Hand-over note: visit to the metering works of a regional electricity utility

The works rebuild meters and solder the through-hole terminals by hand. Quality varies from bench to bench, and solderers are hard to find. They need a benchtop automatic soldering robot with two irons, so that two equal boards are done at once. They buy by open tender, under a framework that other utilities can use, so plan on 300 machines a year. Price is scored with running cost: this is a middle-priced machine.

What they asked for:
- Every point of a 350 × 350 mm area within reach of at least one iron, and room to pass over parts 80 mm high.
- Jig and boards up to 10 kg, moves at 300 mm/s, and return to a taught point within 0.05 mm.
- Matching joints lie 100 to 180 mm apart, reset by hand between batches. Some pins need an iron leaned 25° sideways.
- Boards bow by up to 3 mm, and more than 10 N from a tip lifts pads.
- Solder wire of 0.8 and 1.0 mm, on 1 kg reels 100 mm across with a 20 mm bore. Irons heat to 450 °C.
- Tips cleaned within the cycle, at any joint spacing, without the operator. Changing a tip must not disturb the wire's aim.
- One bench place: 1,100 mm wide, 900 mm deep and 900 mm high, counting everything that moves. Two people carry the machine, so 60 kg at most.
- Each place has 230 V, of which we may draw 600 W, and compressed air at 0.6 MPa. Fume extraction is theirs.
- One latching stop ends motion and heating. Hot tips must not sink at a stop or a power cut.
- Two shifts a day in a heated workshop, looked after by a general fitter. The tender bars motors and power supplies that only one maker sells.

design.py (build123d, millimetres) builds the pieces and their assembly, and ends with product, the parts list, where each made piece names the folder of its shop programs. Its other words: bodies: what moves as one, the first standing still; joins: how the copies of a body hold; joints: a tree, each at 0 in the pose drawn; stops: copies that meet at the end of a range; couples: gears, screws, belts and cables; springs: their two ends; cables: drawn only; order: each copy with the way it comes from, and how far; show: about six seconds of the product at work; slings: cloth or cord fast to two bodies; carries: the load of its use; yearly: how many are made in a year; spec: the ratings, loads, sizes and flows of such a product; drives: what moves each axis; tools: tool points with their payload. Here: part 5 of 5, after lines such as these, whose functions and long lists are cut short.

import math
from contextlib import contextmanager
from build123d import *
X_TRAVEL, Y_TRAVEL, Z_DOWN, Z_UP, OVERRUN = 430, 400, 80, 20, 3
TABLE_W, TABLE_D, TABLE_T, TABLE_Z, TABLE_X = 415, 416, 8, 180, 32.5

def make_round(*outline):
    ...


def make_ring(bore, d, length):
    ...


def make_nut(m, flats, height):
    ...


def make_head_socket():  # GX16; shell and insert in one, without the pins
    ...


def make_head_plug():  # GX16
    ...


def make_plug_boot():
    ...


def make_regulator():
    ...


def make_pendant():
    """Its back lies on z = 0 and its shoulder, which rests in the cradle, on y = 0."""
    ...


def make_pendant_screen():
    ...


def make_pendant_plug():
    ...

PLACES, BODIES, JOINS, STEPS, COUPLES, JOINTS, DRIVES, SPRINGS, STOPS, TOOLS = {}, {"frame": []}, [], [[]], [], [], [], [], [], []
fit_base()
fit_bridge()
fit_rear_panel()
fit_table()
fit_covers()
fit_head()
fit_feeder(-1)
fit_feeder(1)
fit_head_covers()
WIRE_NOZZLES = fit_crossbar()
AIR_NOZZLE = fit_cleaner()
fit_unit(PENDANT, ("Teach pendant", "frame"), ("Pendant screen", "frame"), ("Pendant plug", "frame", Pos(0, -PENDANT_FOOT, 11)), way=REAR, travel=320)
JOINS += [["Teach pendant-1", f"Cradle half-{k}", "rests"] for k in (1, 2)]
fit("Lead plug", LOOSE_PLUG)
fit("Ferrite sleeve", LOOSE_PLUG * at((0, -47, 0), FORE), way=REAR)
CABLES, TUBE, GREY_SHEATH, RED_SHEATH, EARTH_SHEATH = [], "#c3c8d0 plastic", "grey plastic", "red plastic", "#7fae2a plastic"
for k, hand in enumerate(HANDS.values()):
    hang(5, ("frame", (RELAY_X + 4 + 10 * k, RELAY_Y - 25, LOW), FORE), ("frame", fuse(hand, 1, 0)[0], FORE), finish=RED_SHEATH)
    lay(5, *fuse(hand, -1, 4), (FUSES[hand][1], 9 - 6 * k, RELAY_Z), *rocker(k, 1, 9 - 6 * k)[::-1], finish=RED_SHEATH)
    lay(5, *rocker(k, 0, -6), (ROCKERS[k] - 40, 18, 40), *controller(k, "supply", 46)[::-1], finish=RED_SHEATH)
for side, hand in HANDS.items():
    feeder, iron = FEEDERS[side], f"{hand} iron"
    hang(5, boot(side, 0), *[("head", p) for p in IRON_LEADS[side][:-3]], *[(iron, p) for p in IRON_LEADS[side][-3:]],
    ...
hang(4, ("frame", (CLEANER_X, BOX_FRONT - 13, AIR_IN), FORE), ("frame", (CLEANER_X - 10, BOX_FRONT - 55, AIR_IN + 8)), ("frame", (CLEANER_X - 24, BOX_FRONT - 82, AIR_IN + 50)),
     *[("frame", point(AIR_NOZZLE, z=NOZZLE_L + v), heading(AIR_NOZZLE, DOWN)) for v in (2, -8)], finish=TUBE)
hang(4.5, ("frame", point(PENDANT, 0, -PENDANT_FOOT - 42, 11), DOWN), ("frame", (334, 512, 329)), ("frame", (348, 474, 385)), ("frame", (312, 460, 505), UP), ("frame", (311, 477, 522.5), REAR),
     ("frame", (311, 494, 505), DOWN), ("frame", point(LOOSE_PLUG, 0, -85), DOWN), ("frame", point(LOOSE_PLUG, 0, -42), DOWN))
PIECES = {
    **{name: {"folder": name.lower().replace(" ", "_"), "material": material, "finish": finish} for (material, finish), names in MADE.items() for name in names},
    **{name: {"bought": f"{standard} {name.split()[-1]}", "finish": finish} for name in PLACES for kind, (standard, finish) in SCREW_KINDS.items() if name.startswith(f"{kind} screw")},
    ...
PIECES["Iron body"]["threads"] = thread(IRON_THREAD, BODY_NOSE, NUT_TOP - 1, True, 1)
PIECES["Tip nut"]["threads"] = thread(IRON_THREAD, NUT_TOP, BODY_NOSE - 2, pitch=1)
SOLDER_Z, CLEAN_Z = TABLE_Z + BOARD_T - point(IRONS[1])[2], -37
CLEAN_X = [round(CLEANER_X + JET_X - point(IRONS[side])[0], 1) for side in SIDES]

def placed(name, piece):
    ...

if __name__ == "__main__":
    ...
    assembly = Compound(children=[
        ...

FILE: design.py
        *placed("Socket nut", make_nut(16, 18, 2)),  # Socket nut
        *placed("Head plug", make_head_plug()),  # Head plug
        *placed("Head plug boot", make_plug_boot()),  # Head plug boot
        *placed("Feeder socket", make_head_socket()),  # Feeder socket
        *placed("Feeder plug", make_head_plug()),  # Feeder plug
        *placed("Feeder plug boot", make_plug_boot()),  # Feeder plug boot
        *placed("Union nut", make_nut(12, 15, 2.5)),  # Union nut
        *placed("Filter regulator", make_regulator()),  # Filter regulator
        *placed("Regulator lock ring", make_ring(20, 25, 3)),  # Regulator lock ring
        *placed("Regulator nut", make_ring(28, 35, 8)),  # Regulator nut
        *placed("Bulkhead union", make_round((4, -14), (12, -14), (12, 0), (17, 0), (17, 4), (11, 4), (11, 10), (7, 10), (7, 12), (10, 12), (10, 13), (4, 13))),  # Bulkhead union
        *placed("Teach pendant", make_pendant()),  # Teach pendant
        *placed("Pendant screen", make_pendant_screen()),  # Pendant screen
        *placed("Pendant plug", make_pendant_plug()),  # Pendant plug
        *placed("Lead plug", make_pendant_plug()),  # Lead plug
        *placed("Ferrite sleeve", make_round((4.5, 0), (10, 0), (18, 4), (18, 28), (10, 32), (4.5, 32))),  # Ferrite sleeve
    ])

product = {
    "name": "Benchtop twin-iron soldering robot",
    "yearly": 300,
    "pieces": PIECES,
    "bodies": BODIES,
    "joins": JOINS,
    "joints": sorted(JOINTS, key=lambda j: j["on"] != "frame"),
    "stops": STOPS, "springs": SPRINGS,
    "couples": COUPLES,
    "slings": [["Drag chain-1", "frame", "head"]],
    # The irons are the Z slide's whole load; the rated 10 kg lie on the table.
    "drives": DRIVES, "tools": TOOLS + [{"on": "Table-1", "at": [TABLE_X, TABLE_D / 2, TABLE_Z], "payload_kg": 10}],
    # Rails: 230 V from the inlet's 6.3 A fuse through the mains rocker to both supplies; the inlet's earth goes to a screw of its own on the chassis.
    #   Both supplies, shell, control panel, rear panel and the irons have earth wires to six more screws there.
    #   24 V 14.6 A (motion supply): through a 2 A fuse to the motion board, and through a 10 A fuse and one pole of the stop relay to the five stepper drivers (1.5 mm2).
    #   24 V 25 A (heater supply): through a 25 A fuse and the relay's other pole (4 mm2), then a 10 A fuse and a rocker a side to the temperature boards, 8.3 A each (1.5 mm2).
    #   5 V: made on each board, for its processor, the sensors, the displays and the pendant.
    # Motors: drivers 1 to 3 feed Y, X and Z (2.8 A), drivers 4 and 5 the left and right feeder (1.5 A) through the head's rear sockets;
    #   each driver has a step lead from the motion board. There are no encoders.
    # Brake: the Z motor's holds 105 N against the slide's 25 N. Its coil (0.2 A) hangs on the motion board's brake plug, and opens only once the driver holds the slide.
    # Sensors: Y home and X home have plugs of their own; Z home and both wire sensors share the head sensor plug.
    #   A rear socket (8 pins) has four for its feeder's motor, three for its wire sensor and one for the screen.
    # Irons: heater and thermocouple run from each temperature board to the head's front sockets; a ready line goes to the motion board.
    #   A front socket (7 pins) has two for each end of the heater (4.2 A a pin), two for the thermocouple and one for the tip's earth.
    # The buttons go to the panel plug, where the stop button breaks the coils of relay and brake, and so cuts drivers and heaters and holds Z.
    #   Relay, brake, air valve and fan have their outputs on the motion board.
    # Plugs of the motion board are alike only where their pins are: JST XH for ready (2 pins), step (3), pendant (4), head sensors (5) and panel (9); JST PH for fan (2)
    #   and home sensors (3); JST VH for the supply; MicroClasp for the valve; Micro-Fit in one row for the relay, and in two rows for the brake.
    "cables": CABLES,  # the cores of a lead are drawn as one cable; the pale ones are the air and feed tubes
    "order": STEPS[0],
    "carries": [{"on": ["Table-1"], "newtons": 100}],
    "show": [{"move": {"X": 130, "Y": -220, "Z": Z_UP}, "seconds": 1.1}, {"move": {"Z": SOLDER_Z}, "seconds": 0.6},
             {"move": {"left feed": 65, "right feed": 65}, "seconds": 0.5}, {"move": {"Z": -50}, "seconds": 0.2},
             {"move": {"X": -60, "Y": -20}, "seconds": 1.0}, {"move": {"Z": SOLDER_Z}, "seconds": 0.2},
             {"move": {"Y": 40, "left feed": 220, "right feed": 220}, "seconds": 0.8, "steady": True}, {"move": {"Z": 0}, "seconds": 0.4},
             {"move": {"X": CLEAN_X[0]}, "seconds": 0.3}, {"move": {"Z": CLEAN_Z}, "seconds": 0.3}, {"move": {"Z": 0}, "seconds": 0.3},
             {"move": {"X": CLEAN_X[1]}, "seconds": 0.7}, {"move": {"Z": CLEAN_Z}, "seconds": 0.3}, {"move": {"Z": 0}, "seconds": 0.3}, {"move": {"X": 0, "Y": 0}, "seconds": 1.2}],
    "spec": {"grams": 48000, "size": [None, None, 800], "volts": 230, "watts": 600, "hot": {"Heater-1": 450, "Heater-2": 450}},
}
